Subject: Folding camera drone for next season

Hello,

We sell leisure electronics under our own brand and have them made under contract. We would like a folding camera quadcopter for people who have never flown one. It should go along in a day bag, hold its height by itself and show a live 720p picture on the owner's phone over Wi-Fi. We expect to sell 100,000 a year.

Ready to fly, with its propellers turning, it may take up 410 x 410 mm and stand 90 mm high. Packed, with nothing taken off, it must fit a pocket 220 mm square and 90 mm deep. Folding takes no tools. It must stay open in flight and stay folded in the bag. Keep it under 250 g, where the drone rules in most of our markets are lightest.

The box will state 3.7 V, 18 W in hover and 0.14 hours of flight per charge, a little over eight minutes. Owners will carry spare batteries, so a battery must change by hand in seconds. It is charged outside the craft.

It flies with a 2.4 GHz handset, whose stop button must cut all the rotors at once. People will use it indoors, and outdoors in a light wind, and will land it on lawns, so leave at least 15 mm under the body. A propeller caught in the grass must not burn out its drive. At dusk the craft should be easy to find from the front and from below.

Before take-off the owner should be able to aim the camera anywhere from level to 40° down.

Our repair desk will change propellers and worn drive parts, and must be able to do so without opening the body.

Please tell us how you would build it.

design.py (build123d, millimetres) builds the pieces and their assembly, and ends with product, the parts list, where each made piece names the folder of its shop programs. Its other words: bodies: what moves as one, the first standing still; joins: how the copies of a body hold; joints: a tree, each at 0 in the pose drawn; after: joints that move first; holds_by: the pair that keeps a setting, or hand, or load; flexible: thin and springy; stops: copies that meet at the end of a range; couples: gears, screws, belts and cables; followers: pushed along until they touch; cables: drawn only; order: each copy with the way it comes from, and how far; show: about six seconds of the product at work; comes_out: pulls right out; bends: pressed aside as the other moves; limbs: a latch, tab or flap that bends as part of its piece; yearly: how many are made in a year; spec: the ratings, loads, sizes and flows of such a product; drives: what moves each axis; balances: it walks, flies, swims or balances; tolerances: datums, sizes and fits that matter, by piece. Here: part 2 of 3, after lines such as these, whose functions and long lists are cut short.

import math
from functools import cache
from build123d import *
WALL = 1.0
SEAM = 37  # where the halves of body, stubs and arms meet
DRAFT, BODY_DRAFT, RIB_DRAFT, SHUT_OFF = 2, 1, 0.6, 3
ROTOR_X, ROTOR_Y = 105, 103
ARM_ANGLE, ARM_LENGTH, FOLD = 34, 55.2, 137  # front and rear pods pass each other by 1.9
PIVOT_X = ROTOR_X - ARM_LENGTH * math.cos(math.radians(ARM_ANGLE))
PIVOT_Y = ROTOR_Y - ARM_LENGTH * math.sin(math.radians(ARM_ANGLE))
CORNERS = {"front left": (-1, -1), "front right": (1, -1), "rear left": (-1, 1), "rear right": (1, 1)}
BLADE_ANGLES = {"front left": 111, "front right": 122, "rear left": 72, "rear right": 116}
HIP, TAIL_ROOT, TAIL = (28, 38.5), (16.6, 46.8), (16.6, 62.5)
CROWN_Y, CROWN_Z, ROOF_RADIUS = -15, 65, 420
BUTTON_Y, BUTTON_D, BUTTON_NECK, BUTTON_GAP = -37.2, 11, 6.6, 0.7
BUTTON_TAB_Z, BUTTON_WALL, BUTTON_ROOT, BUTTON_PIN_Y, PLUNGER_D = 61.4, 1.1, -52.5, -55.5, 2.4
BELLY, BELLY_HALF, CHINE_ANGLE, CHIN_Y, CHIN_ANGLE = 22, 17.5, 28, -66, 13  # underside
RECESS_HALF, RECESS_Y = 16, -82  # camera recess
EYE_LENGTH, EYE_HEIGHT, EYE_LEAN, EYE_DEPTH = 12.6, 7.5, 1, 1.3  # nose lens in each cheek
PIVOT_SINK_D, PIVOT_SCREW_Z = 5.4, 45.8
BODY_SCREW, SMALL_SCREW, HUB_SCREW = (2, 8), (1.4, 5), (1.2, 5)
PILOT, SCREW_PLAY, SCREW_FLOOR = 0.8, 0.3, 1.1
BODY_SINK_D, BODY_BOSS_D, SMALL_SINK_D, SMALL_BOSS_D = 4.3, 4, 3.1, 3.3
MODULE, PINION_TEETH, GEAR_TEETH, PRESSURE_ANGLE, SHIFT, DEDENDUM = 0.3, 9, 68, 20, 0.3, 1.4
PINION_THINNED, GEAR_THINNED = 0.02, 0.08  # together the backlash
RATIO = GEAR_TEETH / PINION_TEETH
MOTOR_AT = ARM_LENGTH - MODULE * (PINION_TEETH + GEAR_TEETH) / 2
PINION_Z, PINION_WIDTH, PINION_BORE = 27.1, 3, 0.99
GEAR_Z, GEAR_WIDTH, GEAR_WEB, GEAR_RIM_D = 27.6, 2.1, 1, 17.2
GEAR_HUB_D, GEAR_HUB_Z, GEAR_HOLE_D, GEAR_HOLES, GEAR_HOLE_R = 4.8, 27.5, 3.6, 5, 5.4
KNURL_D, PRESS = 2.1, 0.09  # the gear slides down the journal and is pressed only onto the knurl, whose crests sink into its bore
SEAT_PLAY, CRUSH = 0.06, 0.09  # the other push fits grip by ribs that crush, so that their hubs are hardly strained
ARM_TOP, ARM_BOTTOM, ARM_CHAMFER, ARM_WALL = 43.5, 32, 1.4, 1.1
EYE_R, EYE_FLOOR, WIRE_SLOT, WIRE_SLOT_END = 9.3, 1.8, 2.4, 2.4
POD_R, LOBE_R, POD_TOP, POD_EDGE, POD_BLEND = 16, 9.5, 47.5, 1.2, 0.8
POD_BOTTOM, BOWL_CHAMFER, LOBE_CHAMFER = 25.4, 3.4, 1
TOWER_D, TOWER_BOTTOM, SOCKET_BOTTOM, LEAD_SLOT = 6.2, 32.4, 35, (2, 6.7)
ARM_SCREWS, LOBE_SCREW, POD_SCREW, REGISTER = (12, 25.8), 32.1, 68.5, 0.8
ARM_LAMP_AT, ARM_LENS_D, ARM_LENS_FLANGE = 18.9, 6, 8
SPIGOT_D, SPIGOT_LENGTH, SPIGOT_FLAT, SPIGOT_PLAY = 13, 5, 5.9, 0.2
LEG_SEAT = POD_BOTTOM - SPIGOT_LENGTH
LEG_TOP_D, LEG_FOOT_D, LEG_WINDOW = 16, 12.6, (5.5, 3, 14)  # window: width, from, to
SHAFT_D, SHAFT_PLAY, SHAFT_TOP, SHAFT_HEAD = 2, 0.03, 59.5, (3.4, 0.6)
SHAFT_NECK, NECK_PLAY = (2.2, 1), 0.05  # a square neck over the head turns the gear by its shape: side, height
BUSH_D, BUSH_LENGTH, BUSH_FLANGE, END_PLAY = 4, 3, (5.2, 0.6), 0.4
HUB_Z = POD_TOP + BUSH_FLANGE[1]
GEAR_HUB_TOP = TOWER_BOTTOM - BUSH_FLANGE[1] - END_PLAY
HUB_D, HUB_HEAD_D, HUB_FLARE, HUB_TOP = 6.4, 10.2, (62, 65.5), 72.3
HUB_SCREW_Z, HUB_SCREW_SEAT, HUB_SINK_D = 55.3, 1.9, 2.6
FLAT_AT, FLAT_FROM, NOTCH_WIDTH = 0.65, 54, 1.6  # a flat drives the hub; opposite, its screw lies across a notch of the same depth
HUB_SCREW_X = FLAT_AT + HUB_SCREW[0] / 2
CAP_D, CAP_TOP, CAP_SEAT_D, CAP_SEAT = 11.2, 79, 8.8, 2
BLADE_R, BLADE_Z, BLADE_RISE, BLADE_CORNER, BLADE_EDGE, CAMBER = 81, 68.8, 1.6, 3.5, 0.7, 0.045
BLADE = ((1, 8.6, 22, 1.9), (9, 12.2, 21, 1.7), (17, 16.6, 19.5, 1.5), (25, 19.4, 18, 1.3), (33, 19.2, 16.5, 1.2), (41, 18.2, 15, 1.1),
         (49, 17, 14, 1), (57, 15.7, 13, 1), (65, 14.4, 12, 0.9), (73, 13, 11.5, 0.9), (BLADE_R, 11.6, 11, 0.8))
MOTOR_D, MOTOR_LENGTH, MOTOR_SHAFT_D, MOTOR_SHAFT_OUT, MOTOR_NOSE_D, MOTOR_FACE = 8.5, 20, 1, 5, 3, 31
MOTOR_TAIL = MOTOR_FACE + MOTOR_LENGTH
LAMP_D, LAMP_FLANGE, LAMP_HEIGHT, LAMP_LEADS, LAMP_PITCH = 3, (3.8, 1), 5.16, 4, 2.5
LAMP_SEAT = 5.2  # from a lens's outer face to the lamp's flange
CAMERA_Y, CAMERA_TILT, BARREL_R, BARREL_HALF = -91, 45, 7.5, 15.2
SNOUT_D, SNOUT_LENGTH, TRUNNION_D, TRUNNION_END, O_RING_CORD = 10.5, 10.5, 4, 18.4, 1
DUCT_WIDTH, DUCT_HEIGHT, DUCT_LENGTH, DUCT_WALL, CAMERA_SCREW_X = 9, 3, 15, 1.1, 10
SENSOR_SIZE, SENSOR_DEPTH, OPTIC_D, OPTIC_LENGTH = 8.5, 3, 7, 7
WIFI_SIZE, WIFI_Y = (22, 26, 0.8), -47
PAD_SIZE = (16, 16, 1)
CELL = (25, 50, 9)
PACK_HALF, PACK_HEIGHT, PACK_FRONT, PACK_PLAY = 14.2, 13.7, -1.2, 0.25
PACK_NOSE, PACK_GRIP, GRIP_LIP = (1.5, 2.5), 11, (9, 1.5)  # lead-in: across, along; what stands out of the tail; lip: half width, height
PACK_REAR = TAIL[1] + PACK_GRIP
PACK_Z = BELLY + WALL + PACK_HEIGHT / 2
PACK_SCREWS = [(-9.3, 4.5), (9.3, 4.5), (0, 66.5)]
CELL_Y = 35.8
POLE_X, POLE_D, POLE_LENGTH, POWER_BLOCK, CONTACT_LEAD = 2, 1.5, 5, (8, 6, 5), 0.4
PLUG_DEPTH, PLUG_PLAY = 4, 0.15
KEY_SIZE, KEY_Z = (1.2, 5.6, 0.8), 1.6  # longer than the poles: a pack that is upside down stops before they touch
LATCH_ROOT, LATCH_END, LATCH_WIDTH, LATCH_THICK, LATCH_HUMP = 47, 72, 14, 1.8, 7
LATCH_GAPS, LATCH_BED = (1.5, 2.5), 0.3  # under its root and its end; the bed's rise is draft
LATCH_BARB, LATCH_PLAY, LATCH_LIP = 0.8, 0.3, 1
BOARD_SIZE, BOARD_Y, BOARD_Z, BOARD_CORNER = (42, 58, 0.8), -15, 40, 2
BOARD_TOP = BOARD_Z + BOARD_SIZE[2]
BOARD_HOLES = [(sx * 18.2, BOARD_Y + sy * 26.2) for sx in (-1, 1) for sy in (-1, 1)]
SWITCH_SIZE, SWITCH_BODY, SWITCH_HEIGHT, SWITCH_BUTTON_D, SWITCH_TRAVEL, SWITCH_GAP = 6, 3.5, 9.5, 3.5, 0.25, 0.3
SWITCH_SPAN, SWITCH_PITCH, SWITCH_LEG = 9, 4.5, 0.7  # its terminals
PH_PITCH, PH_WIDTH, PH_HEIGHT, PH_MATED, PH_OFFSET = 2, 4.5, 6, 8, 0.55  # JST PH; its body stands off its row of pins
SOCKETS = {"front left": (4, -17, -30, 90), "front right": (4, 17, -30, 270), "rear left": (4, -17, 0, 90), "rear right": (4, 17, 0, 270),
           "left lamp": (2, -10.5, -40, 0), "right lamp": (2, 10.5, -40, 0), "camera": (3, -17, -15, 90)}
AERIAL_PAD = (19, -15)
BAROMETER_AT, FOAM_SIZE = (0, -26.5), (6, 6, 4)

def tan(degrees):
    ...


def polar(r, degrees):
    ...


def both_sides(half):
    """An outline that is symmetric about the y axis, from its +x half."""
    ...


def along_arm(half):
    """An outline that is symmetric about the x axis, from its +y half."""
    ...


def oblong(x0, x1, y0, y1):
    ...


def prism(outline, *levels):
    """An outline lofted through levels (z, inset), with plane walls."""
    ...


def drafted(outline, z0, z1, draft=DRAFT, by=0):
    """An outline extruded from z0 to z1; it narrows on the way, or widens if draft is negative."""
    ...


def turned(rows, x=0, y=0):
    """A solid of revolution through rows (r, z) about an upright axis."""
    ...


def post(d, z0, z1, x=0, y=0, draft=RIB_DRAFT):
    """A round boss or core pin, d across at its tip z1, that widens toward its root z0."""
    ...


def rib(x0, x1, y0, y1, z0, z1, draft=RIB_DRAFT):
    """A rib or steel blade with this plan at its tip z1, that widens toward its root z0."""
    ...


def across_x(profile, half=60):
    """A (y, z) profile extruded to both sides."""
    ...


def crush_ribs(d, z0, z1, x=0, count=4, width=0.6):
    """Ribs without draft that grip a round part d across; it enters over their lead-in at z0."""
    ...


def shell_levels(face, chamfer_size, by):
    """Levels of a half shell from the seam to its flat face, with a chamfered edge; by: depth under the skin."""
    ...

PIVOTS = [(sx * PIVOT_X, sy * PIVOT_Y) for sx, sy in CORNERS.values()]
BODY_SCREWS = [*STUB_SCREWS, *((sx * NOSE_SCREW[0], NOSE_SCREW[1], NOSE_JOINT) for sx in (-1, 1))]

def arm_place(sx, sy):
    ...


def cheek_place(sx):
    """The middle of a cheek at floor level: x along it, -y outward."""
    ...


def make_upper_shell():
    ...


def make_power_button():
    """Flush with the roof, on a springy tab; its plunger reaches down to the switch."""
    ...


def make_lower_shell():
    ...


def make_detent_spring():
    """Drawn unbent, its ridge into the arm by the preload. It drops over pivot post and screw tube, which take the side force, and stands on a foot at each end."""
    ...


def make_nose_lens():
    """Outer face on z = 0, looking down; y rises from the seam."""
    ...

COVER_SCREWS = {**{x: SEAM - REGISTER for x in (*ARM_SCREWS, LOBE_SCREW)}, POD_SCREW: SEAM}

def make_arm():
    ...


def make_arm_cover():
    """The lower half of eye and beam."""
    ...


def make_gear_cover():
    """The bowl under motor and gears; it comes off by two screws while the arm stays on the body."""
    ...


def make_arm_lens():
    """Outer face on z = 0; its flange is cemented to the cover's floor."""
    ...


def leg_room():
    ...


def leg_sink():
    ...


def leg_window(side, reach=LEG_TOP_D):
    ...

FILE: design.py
def make_leg():
    with BuildPart() as leg:
        Cone(LEG_FOOT_D / 2, LEG_TOP_D / 2, POD_BOTTOM - SPIGOT_PLAY, align=(Align.CENTER, Align.CENTER, Align.MIN))
        fillet(leg.edges().group_by(Axis.Z)[0], 1)
        add(leg_room(), mode=Mode.SUBTRACT)
        add([leg_window(side) for side in (-1, 1)], mode=Mode.SUBTRACT)
        # one screw from the sole draws the leg against the spigot's end
        add(post(SMALL_SINK_D + 2 * WALL + 0.2, WALL / 2, LEG_SEAT))
        add(leg_sink(), mode=Mode.SUBTRACT)
        with Locations((0, 0, LEG_SEAT)):
            Hole((SMALL_SCREW[0] + SCREW_PLAY) / 2, 2 * SCREW_FLOOR)
    return leg.part


# ---------------------------------------------------------------- rotor drive

def gear_outline(teeth, shift, thinned):
    """Involute teeth, the first centred on +x; each flank is the arc through three of its points."""
    pitch, alpha = MODULE * teeth / 2, math.radians(PRESSURE_ANGLE)
    base, tip, root = pitch * math.cos(alpha), pitch + MODULE * (1 + shift), pitch - MODULE * (DEDENDUM - shift)
    thick = MODULE * (math.pi / 2 + 2 * shift * math.tan(alpha)) - thinned
    start = max(base, root)

    def flank(r, tooth, side):
        roll = math.acos(min(base / r, 1))
        half = thick / (2 * pitch) + math.tan(alpha) - alpha - math.tan(roll) + roll
        return polar(r, 360 * tooth / teeth + side * math.degrees(half))

    edges = []
    for k in range(teeth):
        up, down = ([flank(r, k, side) for r in (start, (2 * start + tip) / 3, tip)] for side in (-1, 1))
        edges += [Edge.make_three_point_arc(*up), Edge.make_line(up[2], down[2]), Edge.make_three_point_arc(*reversed(down))]
        gap = [down[0], *([flank(root, k, 1), flank(root, k + 1, -1)] if root < base else []), flank(start, k + 1, -1)]
        edges += [Edge.make_line(a, b) for a, b in zip(gap, gap[1:])]
    return Face(Wire(edges))


def make_pinion():
    with BuildPart() as pinion:
        extrude(gear_outline(PINION_TEETH, SHIFT, PINION_THINNED), amount=PINION_WIDTH, dir=(0, 0, 1))
        bore = post(PINION_BORE, -1, PINION_WIDTH + 1, draft=0)
        add(bore.cut(*crush_ribs(MOTOR_SHAFT_D, PINION_WIDTH, 0, count=3, width=0.4)), mode=Mode.SUBTRACT)
    return pinion.part


def make_main_gear():
    """Teeth from z = 0 up; the web lies amid them."""
    with BuildPart() as gear:
        extrude(gear_outline(GEAR_TEETH, -SHIFT, GEAR_THINNED), amount=GEAR_WIDTH, dir=(0, 0, 1))
        dish = (GEAR_WIDTH - GEAR_WEB) / 2
        add([post(GEAR_RIM_D, -1, dish, draft=5), post(GEAR_RIM_D, GEAR_WIDTH + 1, GEAR_WIDTH - dish, draft=5)], mode=Mode.SUBTRACT)
        add([post(GEAR_HUB_D, GEAR_WIDTH / 2, z - GEAR_Z, draft=DRAFT) for z in (GEAR_HUB_Z, GEAR_HUB_TOP)])
        with PolarLocations(GEAR_HOLE_R, GEAR_HOLES):
            Hole(GEAR_HOLE_D / 2)
        Hole((KNURL_D - PRESS) / 2)
        # the square socket for the shaft's neck, and over it the knurl's lead-in
        half, ceiling = SHAFT_NECK[0] / 2 + NECK_PLAY, GEAR_HUB_Z - GEAR_Z + SHAFT_NECK[1] + 0.1
        add(rib(-half, half, -half, half, -1, ceiling), mode=Mode.SUBTRACT)
        add(post(KNURL_D - PRESS, ceiling, ceiling + 0.15, draft=30), mode=Mode.SUBTRACT)
    return gear.part


SHAFT_R = (SHAFT_D - SHAFT_PLAY) / 2
SHAFT_LENGTH, KNURL_LENGTH = SHAFT_TOP - GEAR_HUB_Z, GEAR_HUB_TOP - GEAR_HUB_Z - 0.3


def make_rotor_shaft():
    """From the shoulder of its head, which carries the lift into the gear; in the gear's hub a square neck takes the torque, and a knurl centres the gear."""
    with BuildPart() as shaft:
        with BuildSketch(Plane.XZ):
            Polygon((0, -SHAFT_HEAD[1]), (SHAFT_HEAD[0] / 2 - 0.2, -SHAFT_HEAD[1]), (SHAFT_HEAD[0] / 2, 0.2 - SHAFT_HEAD[1]), (SHAFT_HEAD[0] / 2, 0), (KNURL_D / 2, 0),
                    (KNURL_D / 2, KNURL_LENGTH), (SHAFT_R, KNURL_LENGTH + 0.2), (SHAFT_R, SHAFT_LENGTH - 0.3), (SHAFT_R - 0.3, SHAFT_LENGTH), (0, SHAFT_LENGTH), align=None)
        revolve(axis=Axis.Z)
        with Locations((0, 0, SHAFT_NECK[1] / 2)):
            Box(SHAFT_NECK[0], SHAFT_NECK[0], SHAFT_NECK[1])
        with Locations((-FLAT_AT, 0, FLAT_FROM - GEAR_HUB_Z)):
            Box(SHAFT_D, SHAFT_D, SHAFT_LENGTH, align=(Align.MAX, Align.CENTER, Align.MIN), mode=Mode.SUBTRACT)
        with Locations((FLAT_AT, 0, HUB_SCREW_Z - GEAR_HUB_Z)):
            Box(SHAFT_D, SHAFT_D, NOTCH_WIDTH, align=(Align.MIN, Align.CENTER, Align.CENTER), mode=Mode.SUBTRACT)
    return shaft.part


def blade_line(station, u):
    """The point of a blade's camber line at u, from -1 at the trailing edge to 1 at the leading edge."""
    r, chord, pitch, _ = station
    return r, u * chord / 2, BLADE_Z + BLADE_RISE * r / BLADE_R + u * chord / 2 * tan(pitch) + CAMBER * chord * (1 - u * u)


def blade_section(station):
    skins = []
    for side in (1, -1):
        skin = []
        for u in (-1, -0.5, 0, 0.5, 1):
            x, y, z = blade_line(station, u)
            skin.append(Vector(x, y, z + side * (BLADE_EDGE + (station[3] - BLADE_EDGE) * (1 - u * u) * (1 + 0.4 * u)) / 2))
        skins.append(skin)
    top, under = skins
    return Wire([Edge.make_spline(top), Edge.make_line(top[-1], under[-1]), Edge.make_spline(under[::-1]), Edge.make_line(under[0], top[0])])


def hub_hollow():
    return turned([(CAP_SEAT_D / 2 - WALL + 0.1, HUB_TOP + CAP_SEAT), (CAP_SEAT_D / 2 - WALL - 0.05, HUB_FLARE[1]), (1.6, HUB_FLARE[0]), (1.55, SHAFT_TOP + 1.4)])


def hub_screw_hole(reach=HUB_D):
    """Sink and pilot for the cross screw, from +y; it passes beside the shaft and cuts its thread all the way."""
    pilot = PILOT * HUB_SCREW[0] / 2
    pin = turned([(HUB_SINK_D / 2 + reach * tan(BODY_DRAFT), reach), (HUB_SINK_D / 2, HUB_SCREW_SEAT), (pilot + 0.03, HUB_SCREW_SEAT), (pilot - 0.02, -HUB_D / 2 - 0.4)])
    return Location((HUB_SCREW_X, 0, HUB_SCREW_Z), (-90, 0, 0)) * pin


def hub_bore():
    """It bottoms on the shaft's end, and a ramp leads onto its flat: so the screw finds its notch."""
    r, flat = SHAFT_D / 2, FLAT_AT + SHAFT_PLAY / 2
    bore = turned([(r + 0.3, HUB_Z), (r + 0.07, HUB_Z + 0.3), (r, FLAT_FROM), (r, SHAFT_TOP - 1.5), (r - 0.01, SHAFT_TOP)])
    return bore.cut(Rot(0, 0, 90) * across_x([(r + 0.1, FLAT_FROM + 0.1), (r + 0.1, SHAFT_TOP + 1), (flat, SHAFT_TOP + 1), (flat, FLAT_FROM + 0.9)], SHAFT_D))


def propeller(hand):
    """hand 1 turns anticlockwise, seen from above."""
    with BuildPart() as prop:
        blade = Solid.make_loft([blade_section(station) for station in BLADE])
        tip_r, tip_chord = BLADE[-1][:2]
        taper = (BLADE[-2][1] - tip_chord) / (tip_r - BLADE[-2][0]) / 2
        with BuildSketch(Plane.XY.offset(HUB_Z), mode=Mode.PRIVATE) as plan:
            Polygon(*along_arm([(0, 20), (60, 20), (60, tip_chord / 2 + (tip_r - 60) * taper + 0.6), (tip_r - 0.1, tip_chord / 2 + 0.15)]), align=None)
            fillet(plan.vertices().group_by(Axis.X)[-1], BLADE_CORNER)
        blade = blade & Solid.extrude(plan.sketch.face(), (0, 0, 40))
        blade = blade if hand > 0 else blade.mirror(Plane.XZ)
        head = HUB_HEAD_D / 2
        add(turned([(HUB_D / 2, HUB_Z), (HUB_D / 2 + 0.2, HUB_FLARE[0]), (head - 0.15, HUB_FLARE[1]), (head, BLADE_Z), (head - 0.15, HUB_TOP),
                    (CAP_SEAT_D / 2 + 0.02, HUB_TOP), (CAP_SEAT_D / 2, HUB_TOP + CAP_SEAT - 0.3), (CAP_SEAT_D / 2 - 0.2, HUB_TOP + CAP_SEAT)]))
        with PolarLocations(0, 2):
            add(blade)
        add(hub_hollow(), mode=Mode.SUBTRACT)
        add(hub_bore(), mode=Mode.SUBTRACT)
        add(hub_screw_hole(), mode=Mode.SUBTRACT)
    return prop.part


def make_propeller_anticlockwise():
    return propeller(1)


def make_propeller_clockwise():
    return propeller(-1)


def make_cap():
    height, r, seat = CAP_TOP - HUB_TOP, CAP_D / 2, (CAP_SEAT_D + SEAT_PLAY) / 2
    with BuildPart() as cap:
        with BuildSketch(Plane.XZ):
            with BuildLine():
                Polyline((seat, CAP_SEAT + 0.2), (seat + 0.02, 0.3), (seat + 0.3, 0), (r, 0), (r - 0.05, height - r + 0.05))
                RadiusArc((r - 0.05, height - r + 0.05), (0, height), -(r - 0.05))
                Line((0, height), (0, height - WALL))
                RadiusArc((0, height - WALL), (seat, CAP_SEAT + 0.2), r - WALL)
            make_face()
        revolve(axis=Axis.Z)
        add(crush_ribs(CAP_SEAT_D, 0.1, CAP_SEAT + 1, count=6))
    return cap.part


# ---------------------------------------------------------------- camera and battery, each of two halves with the joint on z = 0

def rod_y(d, y0, y1, x=0):
    return Solid.make_cylinder(d / 2, y1 - y0, Plane((x, y0, 0), z_dir=(0, 1, 0)))


def rod_x(d, half):
    return Solid.make_cylinder(d / 2, 2 * half, Plane((-half, 0, 0), z_dir=(1, 0, 0)))


def camera_form(by):
    """Barrel and snout, by under the skin."""
    ends = drafted(oblong(-BARREL_HALF, BARREL_HALF, -SNOUT_LENGTH, SNOUT_LENGTH), 0, -BARREL_R - 1, BODY_DRAFT, by)
    return rod_x(2 * (BARREL_R - by), BARREL_HALF + 1).fuse(rod_y(SNOUT_D - 2 * by, -SNOUT_LENGTH - 1, 0)) & ends


def camera_openings():
    return [rod_y(OPTIC_D + 0.3, -SNOUT_LENGTH - 1, -SNOUT_LENGTH + 2) & rib(-9, 9, -20, 0, 0, -9, 0),
            drafted(oblong(-DUCT_WIDTH / 2 + DUCT_WALL, DUCT_WIDTH / 2 - DUCT_WALL, 0, DUCT_LENGTH + 1), 0, DUCT_WALL - DUCT_HEIGHT / 2)]


def case_sink(x, y):
    return post(SMALL_SINK_D, -BARREL_R - 1, -REGISTER - SCREW_FLOOR, x, y)


def case_tube(x, y, floor):
    return post(SMALL_SINK_D + 2 * WALL + 0.2, floor, 0, x, y)


def case_screw_way(x, y):
    """Sink, clearance hole and the seat of the other half's boss."""
    return [case_sink(x, y), post(SMALL_SCREW[0] + SCREW_PLAY, -REGISTER - 2, 1, x, y, 0), post(SMALL_BOSS_D + 0.1, 1, -REGISTER, x, y, 6)]


def case_boss(x, y, floor):
    """It reaches over the joint into the other half's tube, and locates it."""
    way = math.copysign(1, floor)
    tip = -way * REGISTER
    return post(SMALL_BOSS_D, floor, tip, x, y).cut(post(PILOT * SMALL_SCREW[0] - 0.1, tip - way, tip + way * (SMALL_SCREW[1] + 0.5), x, y, 0.5))


def make_camera_shell():
    """Two like halves, each with a screw tube on +x and a boss on -x."""
    with BuildPart() as shell:
        add(camera_form(0))
        add(rod_x(TRUNNION_D, TRUNNION_END) & rib(-20, 20, -5, 5, 0, -5, 0))
        add(drafted(oblong(-DUCT_WIDTH / 2, DUCT_WIDTH / 2, 0, DUCT_LENGTH), 0, -DUCT_HEIGHT / 2))
        add([camera_form(1.15 * WALL), *camera_openings()], mode=Mode.SUBTRACT)
        # ribs beside the sensor, and one behind to which it is cemented
        side = SENSOR_SIZE / 2 + 0.15
        nest = [rib(-side - 0.5, side + 0.5, 0.05, 0.15 + WALL, -BARREL_R, -0.6), *(rib(x, x + WALL, -SENSOR_DEPTH, 0.15 + WALL, -BARREL_R, -0.4) for x in (side, -side - WALL))]
        inside = rod_x(2 * BARREL_R - WALL, BARREL_HALF)
        add([piece & inside for piece in (*nest, case_tube(CAMERA_SCREW_X, 0, -BARREL_R), case_boss(-CAMERA_SCREW_X, 0, -BARREL_R))])
        add(case_screw_way(CAMERA_SCREW_X, 0), mode=Mode.SUBTRACT)
    return shell.part


def pack_form(by, side=-1):
    """The lower (-1) or upper (1) half, by under its skin."""
    levels = [(z - SEAM, lean) for z, lean in shell_levels(SEAM + side * PACK_HEIGHT / 2, 0.7, by)]
    return prism(both_sides([(PACK_HALF - PACK_NOSE[0], PACK_FRONT), (PACK_HALF, PACK_FRONT + PACK_NOSE[1]), (PACK_HALF, PACK_REAR)]), *levels)


def pack_window(side=-1):
    half = POWER_BLOCK[0] / 2
    return rib(-half, half, PACK_FRONT - 1, PACK_FRONT + 2, 0, side * POWER_BLOCK[2] / 2)


def pack_ribs(side):
    """One takes the socket's thrust, the other stops the cell."""
    return [rib(-POWER_BLOCK[0] / 2, POWER_BLOCK[0] / 2, y, y + WALL, side * (PACK_HEIGHT - WALL) / 2, side * 1.4)
            for y in (PACK_FRONT + POWER_BLOCK[1] + 0.1, CELL_Y + CELL[1] / 2 + 0.6)]


def make_battery_shell():
    floor = (WALL - PACK_HEIGHT) / 2
    with BuildPart() as shell:
        add(pack_form(0))
        add(rib(-GRIP_LIP[0], GRIP_LIP[0], PACK_REAR - 2.3, PACK_REAR - 1.1, floor, -PACK_HEIGHT / 2 - GRIP_LIP[1], DRAFT))  # the finger's lip
        add([pack_form(WALL), pack_window()], mode=Mode.SUBTRACT)
        add([*pack_ribs(-1), *(case_tube(x, y, floor) for x, y in PACK_SCREWS)])
        add([way for x, y in PACK_SCREWS for way in case_screw_way(x, y)], mode=Mode.SUBTRACT)
    return shell.part


def latch_line(y):
    """The height of the tongue's underside."""
    root, end = PACK_HEIGHT / 2 + LATCH_BED + LATCH_GAPS[0], PACK_HEIGHT / 2 + LATCH_GAPS[1]
    return root + (end - root) * (y - LATCH_ROOT) / (LATCH_END - LATCH_ROOT)


LATCH_SILL = latch_line(TAIL[1]) + LATCH_THICK + LATCH_PLAY  # the edge of the tail's wall, behind which the barb stands
LATCH_SWING = round(math.degrees(math.atan(LATCH_GAPS[1] / (LATCH_END - LATCH_ROOT))), 1)


def latch_gap(half, end=LATCH_END + 0.5):
    """The room between tongue and lid."""
    def bed(y):
        return PACK_HEIGHT / 2 + LATCH_BED * (LATCH_END + 0.5 - y) / (LATCH_END + 0.5 - LATCH_ROOT)
    return across_x([(LATCH_ROOT, bed(LATCH_ROOT)), (end, bed(end)), (end, latch_line(end)), (LATCH_ROOT, latch_line(LATCH_ROOT))], half)


def latch_hollow():
    """Cores the hump from which the tongue springs."""
    half, start = LATCH_WIDTH / 2 - 1.3, LATCH_ROOT - LATCH_HUMP
    profile = [(start + 0.6, 4), (LATCH_ROOT - 1.3, 4), (LATCH_ROOT - 1.5, latch_line(LATCH_ROOT) + 0.3), (start + 4.4, latch_line(LATCH_ROOT) + 0.3), (start + 0.7, PACK_HEIGHT / 2 - WALL)]
    return across_x(profile) & rib(-half, half, start, LATCH_ROOT, 0, PACK_HEIGHT, DRAFT)


def make_battery_lid():
    top, start, catch = PACK_HEIGHT / 2, LATCH_ROOT - LATCH_HUMP, TAIL[1] - WALL - LATCH_PLAY

    def back(y, rise=0):
        return y, latch_line(y) + LATCH_THICK + rise

    # hump, ramp and barb, and the thumb's lip
    latch = [(start, top - 0.3), (LATCH_END, top - 0.3), back(LATCH_END - 0.1, LATCH_LIP), back(LATCH_END - 1.1, LATCH_LIP), back(LATCH_END - 1.2), back(catch),
             (catch, LATCH_SILL + LATCH_BARB), (catch - 0.6, LATCH_SILL + LATCH_BARB), back(catch - 4), back(start + 3.7)]
    with BuildPart() as lid:
        add(pack_form(0, 1))
        add(across_x(latch) & rib(-LATCH_WIDTH / 2 + 0.05, LATCH_WIDTH / 2 - 0.05, start - 1, PACK_REAR, 0, PACK_HEIGHT, BODY_DRAFT))
        add(latch_gap(LATCH_WIDTH), mode=Mode.SUBTRACT)
        add([pack_form(WALL, 1), pack_window(1), latch_hollow()], mode=Mode.SUBTRACT)
        add([*pack_ribs(1), *(case_boss(x, y, top - WALL / 2) for x, y in PACK_SCREWS)])
    return lid.part


# ---------------------------------------------------------------- board and die-cut pieces

def make_flight_board():
    with BuildPart() as board:
        with BuildSketch():
            with Locations((0, BOARD_Y)):
                RectangleRounded(BOARD_SIZE[0], BOARD_SIZE[1], BOARD_CORNER)
            with Locations(*BOARD_HOLES):
                Circle((SMALL_SCREW[0] + SCREW_PLAY) / 2, mode=Mode.SUBTRACT)
        extrude(amount=BOARD_SIZE[2])
    return board.part


def make_tape_pad():
    with BuildPart() as pad:
        with BuildSketch():
            RectangleRounded(PAD_SIZE[0], PAD_SIZE[1], 1)
        extrude(amount=PAD_SIZE[2])
    return pad.part


def make_barometer_foam():
    with BuildPart() as foam:
        with BuildSketch():
            RectangleRounded(FOAM_SIZE[0], FOAM_SIZE[1], 1)
        extrude(amount=FOAM_SIZE[2])
    return foam.part


# ---------------------------------------------------------------- bought parts

ON_FLOOR = (Align.CENTER, Align.CENTER, Align.MIN)


def tapping_screw(d, length):
    r = 0.95 * d
    with BuildPart() as screw:
        with BuildSketch(Plane.XZ):
            Polygon((0, -length), (0.1 * d, -length), (d / 2, 0.8 * d - length), (d / 2, 0), (r, 0), (r, 0.48 * d), (0.68 * r, 0.83 * d), (0, 0.83 * d), align=None)
        revolve(axis=Axis.Z)
        with BuildSketch(Plane.XY.offset(0.83 * d)):
            Rectangle(d, 0.25 * d)
            Rectangle(0.25 * d, d)
        extrude(amount=-0.45 * d, mode=Mode.SUBTRACT)
    return screw.part


def make_body_screw():
    return tapping_screw(*BODY_SCREW)


def make_small_screw():
    return tapping_screw(*SMALL_SCREW)


def make_hub_screw():
    return tapping_screw(*HUB_SCREW)


def make_motor_can():
    with BuildPart() as can:
        with Locations((0, 0, -MOTOR_LENGTH / 2)):
            Cylinder(MOTOR_D / 2, MOTOR_LENGTH)
        fillet(can.edges().group_by(Axis.Z)[-1], 0.4)
        with Locations((0, 0, 0.2)):
            Cylinder(MOTOR_NOSE_D / 2, 0.6)
        with Locations((0, 0, -MOTOR_LENGTH)):
            Cylinder(MOTOR_D / 2 - 0.5, 0.8, mode=Mode.SUBTRACT)  # the brush cap lies inside the rim
        with Locations((0, 0, 0.5)):
            Hole(MOTOR_SHAFT_D / 2 + 0.03, MOTOR_LENGTH - 1.5)
    return can.part


def make_motor_shaft():
    with BuildPart() as shaft:
        with Locations((0, 0, 3 - MOTOR_LENGTH)):
            Cylinder(MOTOR_SHAFT_D / 2, MOTOR_SHAFT_OUT + MOTOR_LENGTH - 3, align=ON_FLOOR)
        chamfer(shaft.edges().group_by(Axis.Z)[-1], 0.1)
    return shaft.part


def make_bush():
    """The flange seats on z = 0."""
    with BuildPart() as bush:
        with Locations((0, 0, BUSH_FLANGE[1] - BUSH_LENGTH)):
            Cylinder(BUSH_D / 2, BUSH_LENGTH, align=ON_FLOOR)
        Cylinder(BUSH_FLANGE[0] / 2, BUSH_FLANGE[1], align=ON_FLOOR)
        Hole(SHAFT_D / 2)
        chamfer(bush.edges().filter_by(GeomType.CIRCLE).group_by(Axis.Z)[0], 0.2)
    return bush.part


def make_lamp():
    with BuildPart() as lamp:
        Cylinder(LAMP_D / 2, LAMP_HEIGHT - LAMP_D / 2, align=ON_FLOOR)
        with Locations((0, 0, LAMP_HEIGHT - LAMP_D / 2)):
            Sphere(LAMP_D / 2)
        Cylinder(LAMP_FLANGE[0] / 2, LAMP_FLANGE[1], align=ON_FLOOR)
        with Locations((0, 0, -LAMP_LEADS)), GridLocations(LAMP_PITCH, 0, 2, 1):
            Box(0.5, 0.5, LAMP_LEADS, align=ON_FLOOR)
    return lamp.part


def make_o_ring():
    with BuildPart() as ring:
        Torus((TRUNNION_D + O_RING_CORD) / 2, O_RING_CORD / 2)
    return ring.part


def make_camera_module():
    """Looks toward -y; its back lies on y = 0."""
    with BuildPart() as module:
        Box(SENSOR_SIZE, SENSOR_DEPTH, SENSOR_SIZE, align=(Align.CENTER, Align.MAX, Align.CENTER))
        with BuildSketch(Plane.XZ.offset(SENSOR_DEPTH)):
            Circle(OPTIC_D / 2)
        extrude(amount=OPTIC_LENGTH)
        with Locations(Location((0, -SENSOR_DEPTH - OPTIC_LENGTH, 0), (90, 0, 0))):
            CounterSinkHole(1, 2.2, 1, 130)
    return module.part


def make_wifi_board():
    with BuildPart() as module:
        Box(*WIFI_SIZE, align=ON_FLOOR)
        with Locations((-3, 1, WIFI_SIZE[2])):
            Box(10, 10, 1.2, align=ON_FLOOR)  # video and Wi-Fi chip
        with Locations((6.5, 3, WIFI_SIZE[2])):
            Box(5, 5, 1.5, align=ON_FLOOR)  # memory
        with Locations((0, 2.5 - WIFI_SIZE[1] / 2, WIFI_SIZE[2])):
            Box(12, 4, 1.8, align=ON_FLOOR)  # socket of the flat cable
    return module.part


def make_cell():
    with BuildPart() as cell:
        with Locations((0, 2, 0)):
            Box(CELL[0], CELL[1] - 4, CELL[2], align=ON_FLOOR)
        fillet(cell.edges().filter_by(Axis.Y), 2.5)
        with Locations((0, 2 - CELL[1] / 2, CELL[2] / 2)):
            Box(CELL[0] - 3, 4, 4)  # protection board under tape
    return cell.part


def along_y(solid, x=0, z=0):
    """A solid built along z, laid along y."""
    return Location((x, 0, z), (-90, 0, 0)) * solid


def make_pack_socket():
    """Its mouth lies on y = 0; funnels lead pins and key in."""
    r, (width, length, height) = POLE_D / 2 + 0.025, (size + 0.2 for size in KEY_SIZE)
    with BuildPart() as socket:
        Box(*POWER_BLOCK, align=(Align.CENTER, Align.MIN, Align.CENTER))
        with Locations((0, WALL + 0.65, 0)):
            Box(POWER_BLOCK[0] + 2, 1, POWER_BLOCK[2] + 2)
        sleeve = turned([(r + CONTACT_LEAD, 0), (r, 2 * CONTACT_LEAD), (r, POLE_LENGTH + 0.3)])
        keyway = prism(oblong(-width / 2, width / 2, -height / 2, height / 2), (0, -0.3), (2 * CONTACT_LEAD, 0), (length, 0))
        add([*(along_y(sleeve, sx * POLE_X) for sx in (-1, 1)), along_y(keyway, 0, KEY_Z)], mode=Mode.SUBTRACT)
    return socket.part


def make_bay_plug():
    """Its face lies on y = 0. It hangs from the flight board, and two flanges straddle the bulkhead; pins and key are pointed."""
    r, (width, length, height), flange = POLE_D / 2, KEY_SIZE, WALL + 0.2 - PLUG_PLAY
    with BuildPart() as plug:
        with Locations((0, 0, -POWER_BLOCK[2] / 2)):
            Box(POWER_BLOCK[0], PLUG_DEPTH, BOARD_Z - PACK_Z + POWER_BLOCK[2] / 2, align=(Align.CENTER, Align.MAX, Align.MIN))
        with Locations((0, -flange / 2, 0), (0, -2 * WALL - 0.2 - PLUG_PLAY - flange / 2, 0)):
            Box(POWER_BLOCK[0] + 3, flange, POWER_BLOCK[2])
        chamfer(plug.edges().group_by(Axis.Z)[0], 0.3)
        pin = turned([(r, 0), (r, POLE_LENGTH - 2 * CONTACT_LEAD), (r - CONTACT_LEAD, POLE_LENGTH)])
        key = prism(oblong(-width / 2, width / 2, -height / 2, height / 2), (0, 0), (length - 2 * CONTACT_LEAD, 0), (length, 0.25))
        add([*(along_y(pin, sx * POLE_X) for sx in (-1, 1)), along_y(key, 0, KEY_Z)])
    return plug.part


def ph_socket(poles):
    length = PH_PITCH * poles + 1.9
    with BuildPart() as socket:
        Box(length, PH_WIDTH, PH_HEIGHT, align=ON_FLOOR)
        with Locations((0, 0, 1.5)):
            Box(length - 1, PH_WIDTH - 1, PH_HEIGHT, align=ON_FLOOR, mode=Mode.SUBTRACT)
        with Locations((0, -PH_WIDTH / 2, 2.5)):
            Box(length - 3.6, 2, PH_HEIGHT, align=ON_FLOOR, mode=Mode.SUBTRACT)  # keyway
    return socket.part


def ph_plug(poles):
    length = PH_PITCH * poles + 0.9
    with BuildPart() as plug:
        with Locations((0, 0, 1.5)):
            Box(length + 0.02, PH_WIDTH - 0.98, PH_MATED - 1.5, align=ON_FLOOR)
        with Locations((0, 0.5 - PH_WIDTH / 2, 3)):
            Box(length - 2.8, 1, PH_MATED - 3, align=ON_FLOOR)  # key
    return plug.part


def make_switch_body():
    side, end = SWITCH_SIZE / 2, SWITCH_SPAN / 2
    with BuildPart() as body:
        Box(SWITCH_SIZE, SWITCH_SIZE, SWITCH_BODY - 0.4, align=ON_FLOOR)
        with Locations((0, 0, SWITCH_BODY - 0.2)):
            Box(SWITCH_SIZE - 0.3, SWITCH_SIZE - 0.3, 0.4)  # steel cover
        with Locations((0, 0, SWITCH_BODY + 0.1)), GridLocations(0.76 * SWITCH_SIZE, 0.76 * SWITCH_SIZE, 2, 2):
            Cylinder(0.07 * SWITCH_SIZE, 0.2)  # the pegs that rivet it on
        with Locations((0, 0, SWITCH_BODY)):
            Cylinder(SWITCH_BUTTON_D / 2 + 0.1, 2.6, mode=Mode.SUBTRACT)
        for y in (-SWITCH_PITCH / 2, SWITCH_PITCH / 2):
            with BuildSketch(Plane.XZ.offset(y)):
                Polygon((side - 0.3, 1), (side + 0.4, 1), (side + 0.4, 0), (end, 0), (end, 0.3), (side + 0.7, 0.3), (side + 0.7, 1.3), (side - 0.3, 1.3), align=None)
                mirror(about=Plane.YZ)
            extrude(amount=SWITCH_LEG / 2, both=True)
    return body.part


def make_switch_button():
    with BuildPart() as button:
        with Locations((0, 0, SWITCH_BODY - 0.8)):
            Cylinder(SWITCH_BUTTON_D / 2, SWITCH_HEIGHT - SWITCH_BODY + 0.8, align=ON_FLOOR)
        chamfer(button.edges().group_by(Axis.Z)[-1], 0.15)
    return button.part


# ---------------------------------------------------------------- assembly

ARMS = [arm_place(sx, sy) for sx, sy in CORNERS.values()]
ROTORS = [Location((sx * ROTOR_X, sy * ROTOR_Y, 0), BLADE_ANGLES[name]) for name, (sx, sy) in CORNERS.items()]
HANDS = [sx * sy for sx, sy in CORNERS.values()]  # 1: the rotor turns anticlockwise, and the arm folds clockwise
# The gear stands as its shaft's neck does, and the pinion is turned to mesh with it
PINION_TURNS = [180 / PINION_TEETH - (angle - hand * ARM_ANGLE) * RATIO for angle, hand in zip(BLADE_ANGLES.values(), HANDS)]
UPSIDE_DOWN, TURNED_OVER = Rot(180, 0, 0), Rot(0, 180, 0)
CAMERA = Pos(0, CAMERA_Y, SEAM)
NOSE_LENSES = [cheek_place(sx) * Pos(0, 0, SEAM) * Rot(90, 0, 0) * TURNED_OVER for sx in (-1, 1)]
LAMP_IN_LENS = Pos(0, 0, LAMP_SEAT + LAMP_FLANGE[1]) * UPSIDE_DOWN
ARM_LENS = Pos(ARM_LAMP_AT, 0, ARM_BOTTOM)
WIFI_Z = BELLY + WALL + PAD_SIZE[2]


def socket_places(poles):
    return [Location((x, y, BOARD_TOP), angle) * Pos(0, -PH_OFFSET) for n, x, y, angle in SOCKETS.values() if n == poles]


if __name__ == "__main__":
    arm, arm_cover, gear_cover, arm_lens, leg, lamp, bush = make_arm(), make_arm_cover(), make_gear_cover(), make_arm_lens(), make_leg(), make_lamp(), make_bush()
    motor_can, motor_shaft, pinion, main_gear, rotor_shaft = make_motor_can(), make_motor_shaft(), make_pinion(), make_main_gear(), make_rotor_shaft()
    anticlockwise, clockwise, cap = make_propeller_anticlockwise(), make_propeller_clockwise(), make_cap()
    body_screw, small_screw, hub_screw = make_body_screw(), make_small_screw(), make_hub_screw()
    nose_lens, camera_shell, o_ring, detent_spring, tape_pad = make_nose_lens(), make_camera_shell(), make_o_ring(), make_detent_spring(), make_tape_pad()
    sockets, plugs = ({n: make(n) for n in (2, 3, 4)} for make in (ph_socket, ph_plug))
    assembly = Compound(children=[
        Location() * make_lower_shell(),  # Lower shell-1
        Location() * make_upper_shell(),  # Upper shell-1
        Location() * make_power_button(),  # Power button-1
        *[Pos(x, y, z - SCREW_FLOOR) * UPSIDE_DOWN * body_screw for x, y, z in BODY_SCREWS],  # Body screw
        *[Pos(x, y, PIVOT_SCREW_Z) * body_screw for x, y in PIVOTS],  # Pivot screw
        *[place * nose_lens for place in NOSE_LENSES],  # Nose lens
        *[place * Pos(0, EYE_HEIGHT / 2) * LAMP_IN_LENS * lamp for place in NOSE_LENSES],  # Nose lamp
        *[place * detent_spring for place in ARMS],  # Detent spring
        *[place * arm for place in ARMS],  # Arm
        *[place * arm_cover for place in ARMS],  # Arm cover
        *[place * gear_cover for place in ARMS],  # Gear cover

        *[place * Pos(x, 0, z - SCREW_FLOOR) * UPSIDE_DOWN * small_screw for place in ARMS for x, z in COVER_SCREWS.items()],  # Arm screw
        *[place * ARM_LENS * arm_lens for place in ARMS],  # Arm lens
        *[place * ARM_LENS * Rot(0, 0, 90) * LAMP_IN_LENS * lamp for place in ARMS],  # Arm lamp
        *[place * Pos(MOTOR_AT, 0) * leg for place in ARMS],  # Leg
        *[place * Pos(MOTOR_AT, 0, LEG_SEAT - SCREW_FLOOR) * UPSIDE_DOWN * small_screw for place in ARMS],  # Leg screw
        *[place * Pos(ARM_LENGTH, 0, POD_TOP) * bush for place in ARMS],  # Upper bush
        *[place * Pos(ARM_LENGTH, 0, TOWER_BOTTOM) * UPSIDE_DOWN * bush for place in ARMS],  # Lower bush
        *[place * Pos(MOTOR_AT, 0, MOTOR_FACE) * UPSIDE_DOWN * motor_can for place in ARMS],  # Motor can
        *[place * Pos(MOTOR_AT, 0, MOTOR_FACE) * UPSIDE_DOWN * motor_shaft for place in ARMS],  # Motor shaft
        *[place * Location((MOTOR_AT, 0, PINION_Z), turn) * pinion for place, turn in zip(ARMS, PINION_TURNS)],  # Pinion
        *[place * Pos(0, 0, GEAR_Z) * main_gear for place in ROTORS],  # Main gear
        *[place * Pos(0, 0, GEAR_HUB_Z) * rotor_shaft for place in ROTORS],  # Rotor shaft
        *[place * anticlockwise for place, hand in zip(ROTORS, HANDS) if hand > 0],  # Propeller anticlockwise
        *[place * clockwise for place, hand in zip(ROTORS, HANDS) if hand < 0],  # Propeller clockwise
        *[place * Location((HUB_SCREW_X, HUB_SCREW_SEAT, HUB_SCREW_Z), (-90, 0, 0)) * hub_screw for place in ROTORS],  # Hub screw
        *[place * Pos(0, 0, HUB_TOP) * cap for place in ROTORS],  # Cap
        *[CAMERA * side * camera_shell for side in (Location(), TURNED_OVER)],  # Camera shell
        *[CAMERA * side * Pos(CAMERA_SCREW_X, 0, -REGISTER - SCREW_FLOOR) * UPSIDE_DOWN * small_screw for side in (Location(), TURNED_OVER)],  # Camera screw
        CAMERA * make_camera_module(),  # Camera module-1
        *[CAMERA * Pos(sx * (BARREL_HALF + RECESS_HALF) / 2, 0) * Rot(0, 90, 0) * o_ring for sx in (-1, 1)],  # Friction ring
        Pos(0, WIFI_Y, BELLY + WALL) * tape_pad,  # Tape pad-1
        Pos(0, WIFI_Y, WIFI_Z) * make_wifi_board(),  # Wi-Fi board-1
        Pos(0, 0, BOARD_Z) * make_flight_board(),  # Flight board-1
        *[Pos(x, y, BOARD_TOP) * small_screw for x, y in BOARD_HOLES],  # Board screw
        Pos(*BAROMETER_AT, BOARD_TOP) * make_barometer_foam(),  # Barometer foam-1
        Pos(0, BUTTON_Y, BOARD_TOP) * make_switch_body(),  # Switch body-1
        Pos(0, BUTTON_Y, BOARD_TOP) * make_switch_button(),  # Switch button-1
        *[place * sockets[4] for place in socket_places(4)],  # Arm socket
        *[place * plugs[4] for place in socket_places(4)],  # Arm plug
        *[place * sockets[2] for place in socket_places(2)],  # Lamp socket
        *[place * plugs[2] for place in socket_places(2)],  # Lamp plug
        *[place * sockets[3] for place in socket_places(3)],  # Camera socket
        *[place * plugs[3] for place in socket_places(3)],  # Camera plug
        Pos(0, PACK_FRONT, PACK_Z) * make_bay_plug(),  # Bay plug-1
        Pos(0, 0, PACK_Z) * make_battery_shell(),  # Battery shell-1
        Pos(0, 0, PACK_Z) * make_battery_lid(),  # Battery lid-1
        *[Pos(x, y, PACK_Z - REGISTER - SCREW_FLOOR) * UPSIDE_DOWN * small_screw for x, y in PACK_SCREWS],  # Battery screw
        Pos(0, PACK_FRONT, PACK_Z) * make_pack_socket(),  # Pack socket-1
        Pos(0, CELL_Y, BELLY + 2 * WALL) * tape_pad,  # Tape pad-2
        Pos(0, CELL_Y, BELLY + 2 * WALL + PAD_SIZE[2]) * make_cell(),  # Battery cell-1
    ])


# ---------------------------------------------------------------- wiring

WIRE_D, POWER_WIRE_D, WIRE_PITCH = 0.8, 1.4, 0.9  # 28 and 20 AWG


def spot(place, *point):
    return list((place * Pos(*point)).position)


def way(place, *direction):
    return list((Vector(spot(place, *direction)) - place.position).normalized())


def wire(colour, stops, d=WIRE_D):
    """stops: (body, place, point, direction), the last two in the place's coordinates."""
    return {"d": d, "finish": f"{colour} plastic", "through": [[body, spot(place, *point), way(place, *direction)] for body, place, point, direction in stops]}


def pole(socket, number):
    """Where a wire enters its plug; poles count from 1."""
    poles, x, y, angle = SOCKETS[socket]
    return spot(Location((x, y, BOARD_TOP), angle), (number - (poles + 1) / 2) * PH_PITCH, -PH_OFFSET, PH_MATED)


WORLD, UP, DOWN, INWARD = Location(), (0, 0, 1), (0, 0, -1), (-1, 0, 0)


def arm_wires(name):
    """Motor and lamp leads: along the arm, round the hub, out through the eye's slot, in a slack wave along the stub, and in an arch down into their plug.
    Folding draws 12 mm out of the wave."""
    sx, sy = CORNERS[name]
    place, hand, body, wires = arm_place(sx, sy), sx * sy, f"arm {name}", []
    colours = ("white", "black") if hand > 0 else ("red", "blue")  # shaft down and one mesh: seen from above, a rotor turns as its motor is marked
    for number, colour in enumerate((*colours, "yellow", "green"), 1):
        side, level = WIRE_PITCH / 2 * (-1) ** number, SEAM + WIRE_SLOT / 2 + WIRE_PITCH * (0.5 if number > 2 else -0.5)
        if number <= 2:
            drop = MOTOR_AT - 6.25
            run = [((MOTOR_AT - 1.2, side, MOTOR_TAIL - 0.05), (-1, 0, 0.5)), ((MOTOR_AT - 3.5, side, MOTOR_TAIL + 0.55), INWARD), ((drop, side, MOTOR_TAIL - 2.2), DOWN),
                   ((drop, side, ARM_TOP), DOWN), ((drop - 3 + side, 3.6 + side, level + 1), (-1, 0.8, -0.3)), ((ARM_SCREWS[1], 5.7 + side, level), INWARD),
                   ((16, 5.7 + side, level), INWARD)]
        else:
            run = [((ARM_LAMP_AT, side * LAMP_PITCH / WIRE_PITCH, ARM_TOP - 2.5), (-1, 0.4, 0)), ((ARM_SCREWS[0], 4 + side, level + 1.3), (-1, 0.35, -0.2))]
        run += [((6.5, 4.9 + side, level), (-1, 0.1, 0)), ((0, 5.5 + side, level), INWARD)]
        stub = [((-10, 6.5 + side, level), INWARD), ((-18.5, 7.2 + side, level + 6.3), INWARD), ((-29, 7.2 + side, level - 6), INWARD), ((-37, 5.5 + side, level + 1), (-1, -0.6, 0.9))]
        x, y, z = pole(name, number)
        lift = z + 3.2 + WIRE_PITCH * (number if hand > 0 else 5 - number)
        arch = [((sx * (21.5 + side), 41, level + 5), (-0.1 * sx, -1, 0.2)), ((x, y + 14, lift), (0, -1, 0.1))] if sy > 0 else []
        arch += [((x, y + sy * 4.2, lift), (0, -sy, 0)), ((x, y, z), DOWN)]
        wires.append(wire(colour, [*((on, place, (p[0], hand * p[1], p[2]), (d[0], hand * d[1], d[2])) for on, part in ((body, run), ("frame", stub)) for p, d in part),
                                   *(("frame", WORLD, p, d) for p, d in arch)]))
    return wires


def nose_wires(sx):
    lens, wires = NOSE_LENSES[sx > 0], []
    for number, colour in ((1, "yellow"), (2, "green")):
        side = number - 1.5
        lead = spot(lens, -side * LAMP_PITCH, EYE_HEIGHT / 2, LAMP_SEAT + LAMP_FLANGE[1] + LAMP_LEADS - 0.8)
        x, y, z = pole("right lamp" if sx > 0 else "left lamp", number)
        wires.append(wire(colour, [("frame", WORLD, p, d) for p, d in ((lead, (0, 1, 0.6)), ((sx * 18.8 + side, -82, 45), (-0.15 * sx, 1, 0.3)),
                                                                       ((x, y - 14, z + 3), (0, 1, 0.1)), ((x, y - 3, z + 3), (0, 1, 0)), ((x, y, z), DOWN))]))
    return wires


def camera_wires():
    top, wires = WIFI_Z + WIFI_SIZE[2], []
    for number, colour in enumerate(("red", "black", "white"), 1):
        x, y, z = pole("camera", number)
        start = (3 - WIFI_SIZE[0] / 2 + 2 * (number - 1), WIFI_Y + WIFI_SIZE[1] / 2 - 2, top)
        wires.append(wire(colour, [("frame", WORLD, p, d) for p, d in ((start, UP), ((-13, y - 9, 32), (-0.7, 0.7, 0.1)), ((-24, y, 41), UP),
                                                                       ((-24, y, z), UP), ((-20.5, y, z + 3.5), (1, 0, 0)), ((x, y, z), DOWN))]))
    back, front = (0, 1, 0), WIFI_Y - WIFI_SIZE[1] / 2
    # the flat cable's loop gives the 10 mm that tilting takes
    loop = (((0, front - 6, SEAM + 8), back), ((0, front + 1, SEAM), DOWN), ((0, front - 5, SEAM - 8), DOWN), ((0, front + 0.5, top + 0.9), back))
    flat = [("camera", CAMERA, (0, 0, 0), back), ("camera", CAMERA, (0, DUCT_LENGTH, 0), back), *(("frame", WORLD, p, d) for p, d in loop)]
    return [*wires, wire("orange", flat, 0.3)]


def power_wires():
    """Inside the pack, from the cell's protection board to the socket."""
    ends = (CELL_Y - CELL[1] / 2, PACK_FRONT + POWER_BLOCK[1])
    return [wire(colour, [("battery", WORLD, (x, end, PACK_Z), (0, -1, 0)) for end in ends], POWER_WIRE_D) for x, colour in ((POLE_X, "red"), (-POLE_X, "black"))]


def aerials():
    """Quarter-wave wires for the receiver and for Wi-Fi: soldered at one end, open at the other."""
    x, y = AERIAL_PAD
    receiver = (((x, y, BOARD_TOP), UP), ((x, y, BOARD_TOP + 9), UP), ((x - 7, y, BOARD_TOP + 17), INWARD), ((x - 17, y, BOARD_TOP + 17), INWARD))
    x, y, z = WIFI_SIZE[0] / 2 - 2, WIFI_Y - WIFI_SIZE[1] / 2 + 2, WIFI_Z + WIFI_SIZE[2]
    wifi = (((x, y, z), UP), ((x, y - 4, z + 4), (0, -1, 0.1)), ((x + 2, y - 20, z + 21), (0, -0.4, 1)))
    return [wire("grey", [("frame", WORLD, p, d) for p, d in run]) for run in (receiver, wifi)]


# ---------------------------------------------------------------- product

SKIN, BLADES = "#62656d plastic", "#57585e plastic"
MOTOR = "coreless motor 8.5 x 20, shaft 1, 3.7 V, 52000 rpm"
SWITCH = "tactile switch 6 x 6 x 9.5, surface mount, 2.6 N"
BUSH = {"bought": "flanged sintered bush 2 x 4 x 3, flange 5.2 x 0.6", "material": "sintered bronze SINT-A50, oil-soaked", "finish": "bronze", "grams": 0.22}
FOUR = list(enumerate(CORNERS, 1))
PROPELLERS = {name: f"Propeller {'anticlockwise' if sx == sy else 'clockwise'}-{1 if sy < 0 else 2}" for name, (sx, sy) in CORNERS.items()}
STOW_ANGLE = 35  # folded, the four propellers lie side by side at this angle to the body
BUTTON_SWING = round(math.degrees((SWITCH_GAP + SWITCH_TRAVEL) / (BUTTON_Y - BUTTON_ROOT)), 2)


def moulded(folder, material="ABS", finish=SKIN):
    return {"folder": folder, "material": material, "finish": finish}


def screw(size, finish="blackened steel"):
    return {"bought": f"TAPPING {size[0]}x{size[1]}", "finish": finish}


def connector(poles, part, grams):
    return {"bought": f"JST PH {part}, {poles} poles, 2 A", "material": "PA6", "finish": "white plastic", "grams": grams}


def copies(piece, *numbers):
    return [f"{piece}-{n}" for n in numbers]


def put(names, direction=UP, travel=30):
    return {"put": [names] if isinstance(names, str) else names, "from": list(direction), "travel": travel}


def arm_screws(n):
    return copies("Arm screw", *range(4 * n - 3, 4 * n + 1))


def arm_steps(n):
    motor = [put([f"Motor can-{n}", f"Motor shaft-{n}"]), put(f"Pinion-{n}", DOWN, 8)]
    spindle = [put(f"Rotor shaft-{n}"), put(f"Main gear-{n}", UP, 36)]
    light = [put(f"Arm cover-{n}"), put(f"Arm lens-{n}", UP, 10), put(f"Arm lamp-{n}", UP, 12)]
    return [{"group": f"motor {n}", "steps": motor}, {"group": f"spindle {n}", "steps": spindle}, {"group": f"cover {n}", "steps": light},
            {"group": f"arm {n}", "steps": [put(f"Arm-{n}"), put(f"Upper bush-{n}", UP, 10), put(f"Lower bush-{n}", DOWN, 10), put(f"@motor {n}", DOWN),
                                            put(f"@spindle {n}", DOWN, 36), put(f"@cover {n}", DOWN, 20), put(arm_screws(n)[:2], DOWN, 20)]}]


def blade_to(name, heading):
    """The rotor's angle at which, with the arm open, its blades lie along that heading."""
    sx, sy = CORNERS[name]
    return (sx * sy * (heading - BLADE_ANGLES[name]) + 90) % 180 - 90


def fold_joint(n, name):
    """Before an arm folds, the blades are turned square to their arms."""
    sx, sy = CORNERS[name]
    clear = {f"rotor {other}": blade_to(other, 90 + x * y * ARM_ANGLE) for other, (x, y) in CORNERS.items()}
    return {"name": f"fold {name}", "type": "hinge", "on": "frame", "moves": f"arm {name}", "at": [sx * PIVOT_X, sy * PIVOT_Y, SEAM], "axis": [0, 0, -sx * sy],
            "range": [0, FOLD], "after": clear, "holds_by": [f"Detent spring-{n}", f"Arm cover-{n}"]}


def folded(hand, angle):
    """The two arms of one diagonal at that angle, their blades held at the heading in which they are stowed."""
    return {key: value for name, (sx, sy) in CORNERS.items() if sx * sy == hand
            for key, value in ((f"fold {name}", angle), (f"rotor {name}", blade_to(name, 90 - STOW_ANGLE) + angle))}


def drive_joints(name):
    sx, sy = CORNERS[name]
    place, axis = arm_place(sx, sy), [0, 0, sx * sy]
    return [{"name": f"{part} {name}", "type": "hinge", "on": f"arm {name}", "moves": f"{part} {name}", "at": spot(place, x, 0, SEAM), "axis": axis}
            for part, x in (("rotor", ARM_LENGTH), ("motor", MOTOR_AT))]


def all_rotors(degrees):
    return {f"rotor {name}": degrees for name in CORNERS}


product = {
    "name": "Folding camera quadcopter drone (toy)",
    "yearly": 100000,
    "pieces": {
        "Lower shell": moulded("lower_shell"), "Upper shell": moulded("upper_shell"), "Power button": moulded("power_button"),
        "Arm": moulded("arm"), "Arm cover": moulded("arm_cover"), "Gear cover": moulded("gear_cover"), "Leg": moulded("leg"),
        "Nose lens": moulded("nose_lens", "PC", "clear"), "Arm lens": moulded("arm_lens", "PC", "clear"),
        "Pinion": moulded("pinion", "PA6", "white plastic"), "Main gear": moulded("main_gear", "acetal (POM)", "white plastic"),
        "Rotor shaft": {"folder": "rotor_shaft", "material": "stainless steel 420", "finish": "steel"},
        "Detent spring": {**moulded("detent_spring", "acetal (POM)", "black plastic"), "flexible": True},
        "Propeller anticlockwise": moulded("propeller_anticlockwise", "PP", BLADES), "Propeller clockwise": moulded("propeller_clockwise", "PP", BLADES),
        "Cap": moulded("cap", "ABS", "chrome"),
        "Camera shell": moulded("camera_shell", finish="black plastic"), "Battery shell": moulded("battery_shell"), "Battery lid": moulded("battery_lid"),
        "Flight board": {"folder": "flight_board", "material": "FR4", "finish": "green"},
        "Tape pad": {"folder": "tape_pad", "material": "foam", "finish": "white foam"},
        "Barometer foam": {"folder": "barometer_foam", "material": "foam", "finish": "dark grey foam"},
        "Body screw": screw(BODY_SCREW), "Pivot screw": screw(BODY_SCREW, "zinc steel"), "Hub screw": screw(HUB_SCREW),
        "Arm screw": screw(SMALL_SCREW), "Leg screw": screw(SMALL_SCREW), "Board screw": screw(SMALL_SCREW), "Camera screw": screw(SMALL_SCREW), "Battery screw": screw(SMALL_SCREW),
        "Motor can": {"bought": MOTOR, "material": "steel, nickel plated", "finish": "nickel", "grams": 5.47},
        "Motor shaft": {"bought": MOTOR, "material": "stainless steel", "finish": "steel", "grams": 0.18},
        "Upper bush": BUSH, "Lower bush": BUSH,
        "Nose lamp": {"bought": "LED 3", "finish": "clear"}, "Arm lamp": {"bought": "LED 3", "finish": "clear"},
        "Friction ring": {"bought": "ORING 4x1"},
        "Camera module": {"bought": "camera module 720p, 2 MP wide-angle, on a flat cable", "material": "plastic and glass", "finish": "black plastic", "grams": 0.6},
        "Wi-Fi board": {"bought": "Wi-Fi video module 2.4 GHz, 720p, 3.7 V 1 W", "material": "FR4", "finish": "blue plastic", "grams": 1.8},
        "Switch body": {"bought": SWITCH, "material": "pa6", "finish": "black plastic", "grams": 0.25},
        "Switch button": {"bought": SWITCH, "material": "pom", "finish": "grey plastic", "grams": 0.088},
        "Arm socket": connector(4, "socket", 0.25), "Arm plug": connector(4, "plug", 0.2), "Lamp socket": connector(2, "socket", 0.13), "Lamp plug": connector(2, "plug", 0.1),
        "Camera socket": connector(3, "socket", 0.19), "Camera plug": connector(3, "plug", 0.15),
        "Bay plug": {"bought": "keyed battery plug, right-angle board mount, 2 poles, 10 A", "material": "PA6 with brass pins", "finish": "black plastic", "grams": 0.8},
        "Pack socket": {"bought": "keyed battery socket, 2 poles, 10 A", "material": "PA6 with brass sleeves", "finish": "black plastic", "grams": 0.4},
        # The thermistor trips the protection board itself, so the pack has only two poles
        "Battery cell": {"bought": "lithium polymer pouch cell 902550, 3.7 V, 0.9 Ah, 25 C, with protection board and thermistor", "material": "foil pouch, lithium polymer",
                         "finish": "silver foil", "grams": 20},
    },
    "bodies": {
        "frame": ["Lower shell-1", "Upper shell-1"],
        **{f"arm {name}": [*(f"{piece}-{n}" for piece in ("Arm", "Arm cover", "Gear cover", "Arm lens", "Arm lamp", "Leg", "Leg screw", "Upper bush", "Lower bush", "Motor can")),
                           *arm_screws(n)] for n, name in FOUR},
        **{f"rotor {name}": [*(f"{piece}-{n}" for piece in ("Rotor shaft", "Main gear", "Hub screw", "Cap")), PROPELLERS[name]] for n, name in FOUR},
        **{f"motor {name}": [f"Motor shaft-{n}", f"Pinion-{n}"] for n, name in FOUR},
        "camera": [*copies("Camera shell", 1, 2), "Camera module-1", *copies("Camera screw", 1, 2), *copies("Friction ring", 1, 2)],
        "battery": ["Battery shell-1", "Battery lid-1", *copies("Battery screw", 1, 2, 3), "Pack socket-1", "Tape pad-2", "Battery cell-1"],
        "switch": ["Switch button-1"],
    },
    "joins": [
        *([f"{a}-{n}", f"{b}-{n}", "press"] for n, _ in FOUR for a, b in (("Upper bush", "Arm"), ("Lower bush", "Arm"), ("Motor can", "Arm"), ("Pinion", "Motor shaft"),
                                                                          ("Main gear", "Rotor shaft"))),
        *([f"Cap-{n}", PROPELLERS[name], "press"] for n, name in FOUR),
        *([f"{end} lamp-{n}", f"{end} lens-{n}", "glue"] for end, count in (("Arm", 4), ("Nose", 2)) for n in range(1, count + 1)),
        *([f"Arm lens-{n}", f"Arm cover-{n}", "glue"] for n, _ in FOUR), *([f"Nose lens-{n}", "Lower shell-1", "glue"] for n in (1, 2)),
        ["Power button-1", "Upper shell-1", "glue"], ["Camera module-1", "Camera shell-1", "glue"],
        ["Tape pad-1", "Lower shell-1", "glue"], ["Wi-Fi board-1", "Tape pad-1", "glue"], ["Tape pad-2", "Battery shell-1", "glue"], ["Battery cell-1", "Tape pad-2", "glue"],
        ["Barometer foam-1", "Flight board-1", "glue"], ["Switch body-1", "Flight board-1", "solder"], ["Bay plug-1", "Flight board-1", "solder"],
        *(join for kind, count in (("Arm", 4), ("Lamp", 2), ("Camera", 1)) for n in range(1, count + 1)
          for join in ([f"{kind} socket-{n}", "Flight board-1", "solder"], [f"{kind} plug-{n}", f"{kind} socket-{n}", "press"])),
    ],
    "joints": [
        *(fold_joint(n, name) for n, name in FOUR),
        *(joint for name in CORNERS for joint in drive_joints(name)),
        {"name": "camera tilt", "type": "hinge", "on": "frame", "moves": "camera", "at": [0, CAMERA_Y, SEAM], "axis": [1, 0, 0], "range": [0, CAMERA_TILT],
         "holds_by": ["Friction ring-1", "Lower shell-1"]},
        {"name": "battery slide", "type": "slide", "on": "frame", "moves": "battery", "at": [0, PACK_REAR, PACK_Z], "axis": [0, 1, 0], "range": [0, 66], "comes_out": True,
         "after": {"battery latch": LATCH_SWING}, "holds_by": ["Upper shell-1", "Battery lid-1"]},  # the latch's barb; the pack is charged outside
        {"name": "switch", "type": "slide", "on": "frame", "moves": "switch", "at": [0, BUTTON_Y, BOARD_TOP + SWITCH_HEIGHT], "axis": [0, 0, -1], "range": [0, SWITCH_TRAVEL]},
    ],
    "limbs": [
        {"name": "battery latch", "of": "Battery lid-1", "at": [0, LATCH_ROOT, PACK_Z + latch_line(LATCH_ROOT) + LATCH_THICK / 2], "axis": [-1, 0, 0], "range": [0, LATCH_SWING],
         "box": [[-LATCH_WIDTH / 2 - 0.5, LATCH_ROOT, latch_line(LATCH_ROOT) - 0.1], [LATCH_WIDTH / 2 + 0.5, LATCH_END + 1, PACK_HEIGHT]]},
        # The button's range ends at the switch's click; its tab can bend further
        {"name": "power button", "of": "Power button-1", "box": [[-BUTTON_D, BUTTON_ROOT, BOARD_TOP], [BUTTON_D, BUTTON_Y + BUTTON_D, CROWN_Z + 1]],
         "at": [0, BUTTON_ROOT, BUTTON_TAB_Z - BUTTON_WALL / 2], "axis": [-1, 0, 0], "range": [0, BUTTON_SWING]},
    ],
    "followers": [{"joint": "switch", "between": ["Switch button-1", "power button"], "toward": -1}],
    "bends": [[f"Detent spring-{n}", f"Arm cover-{n}"] for n, _ in FOUR],
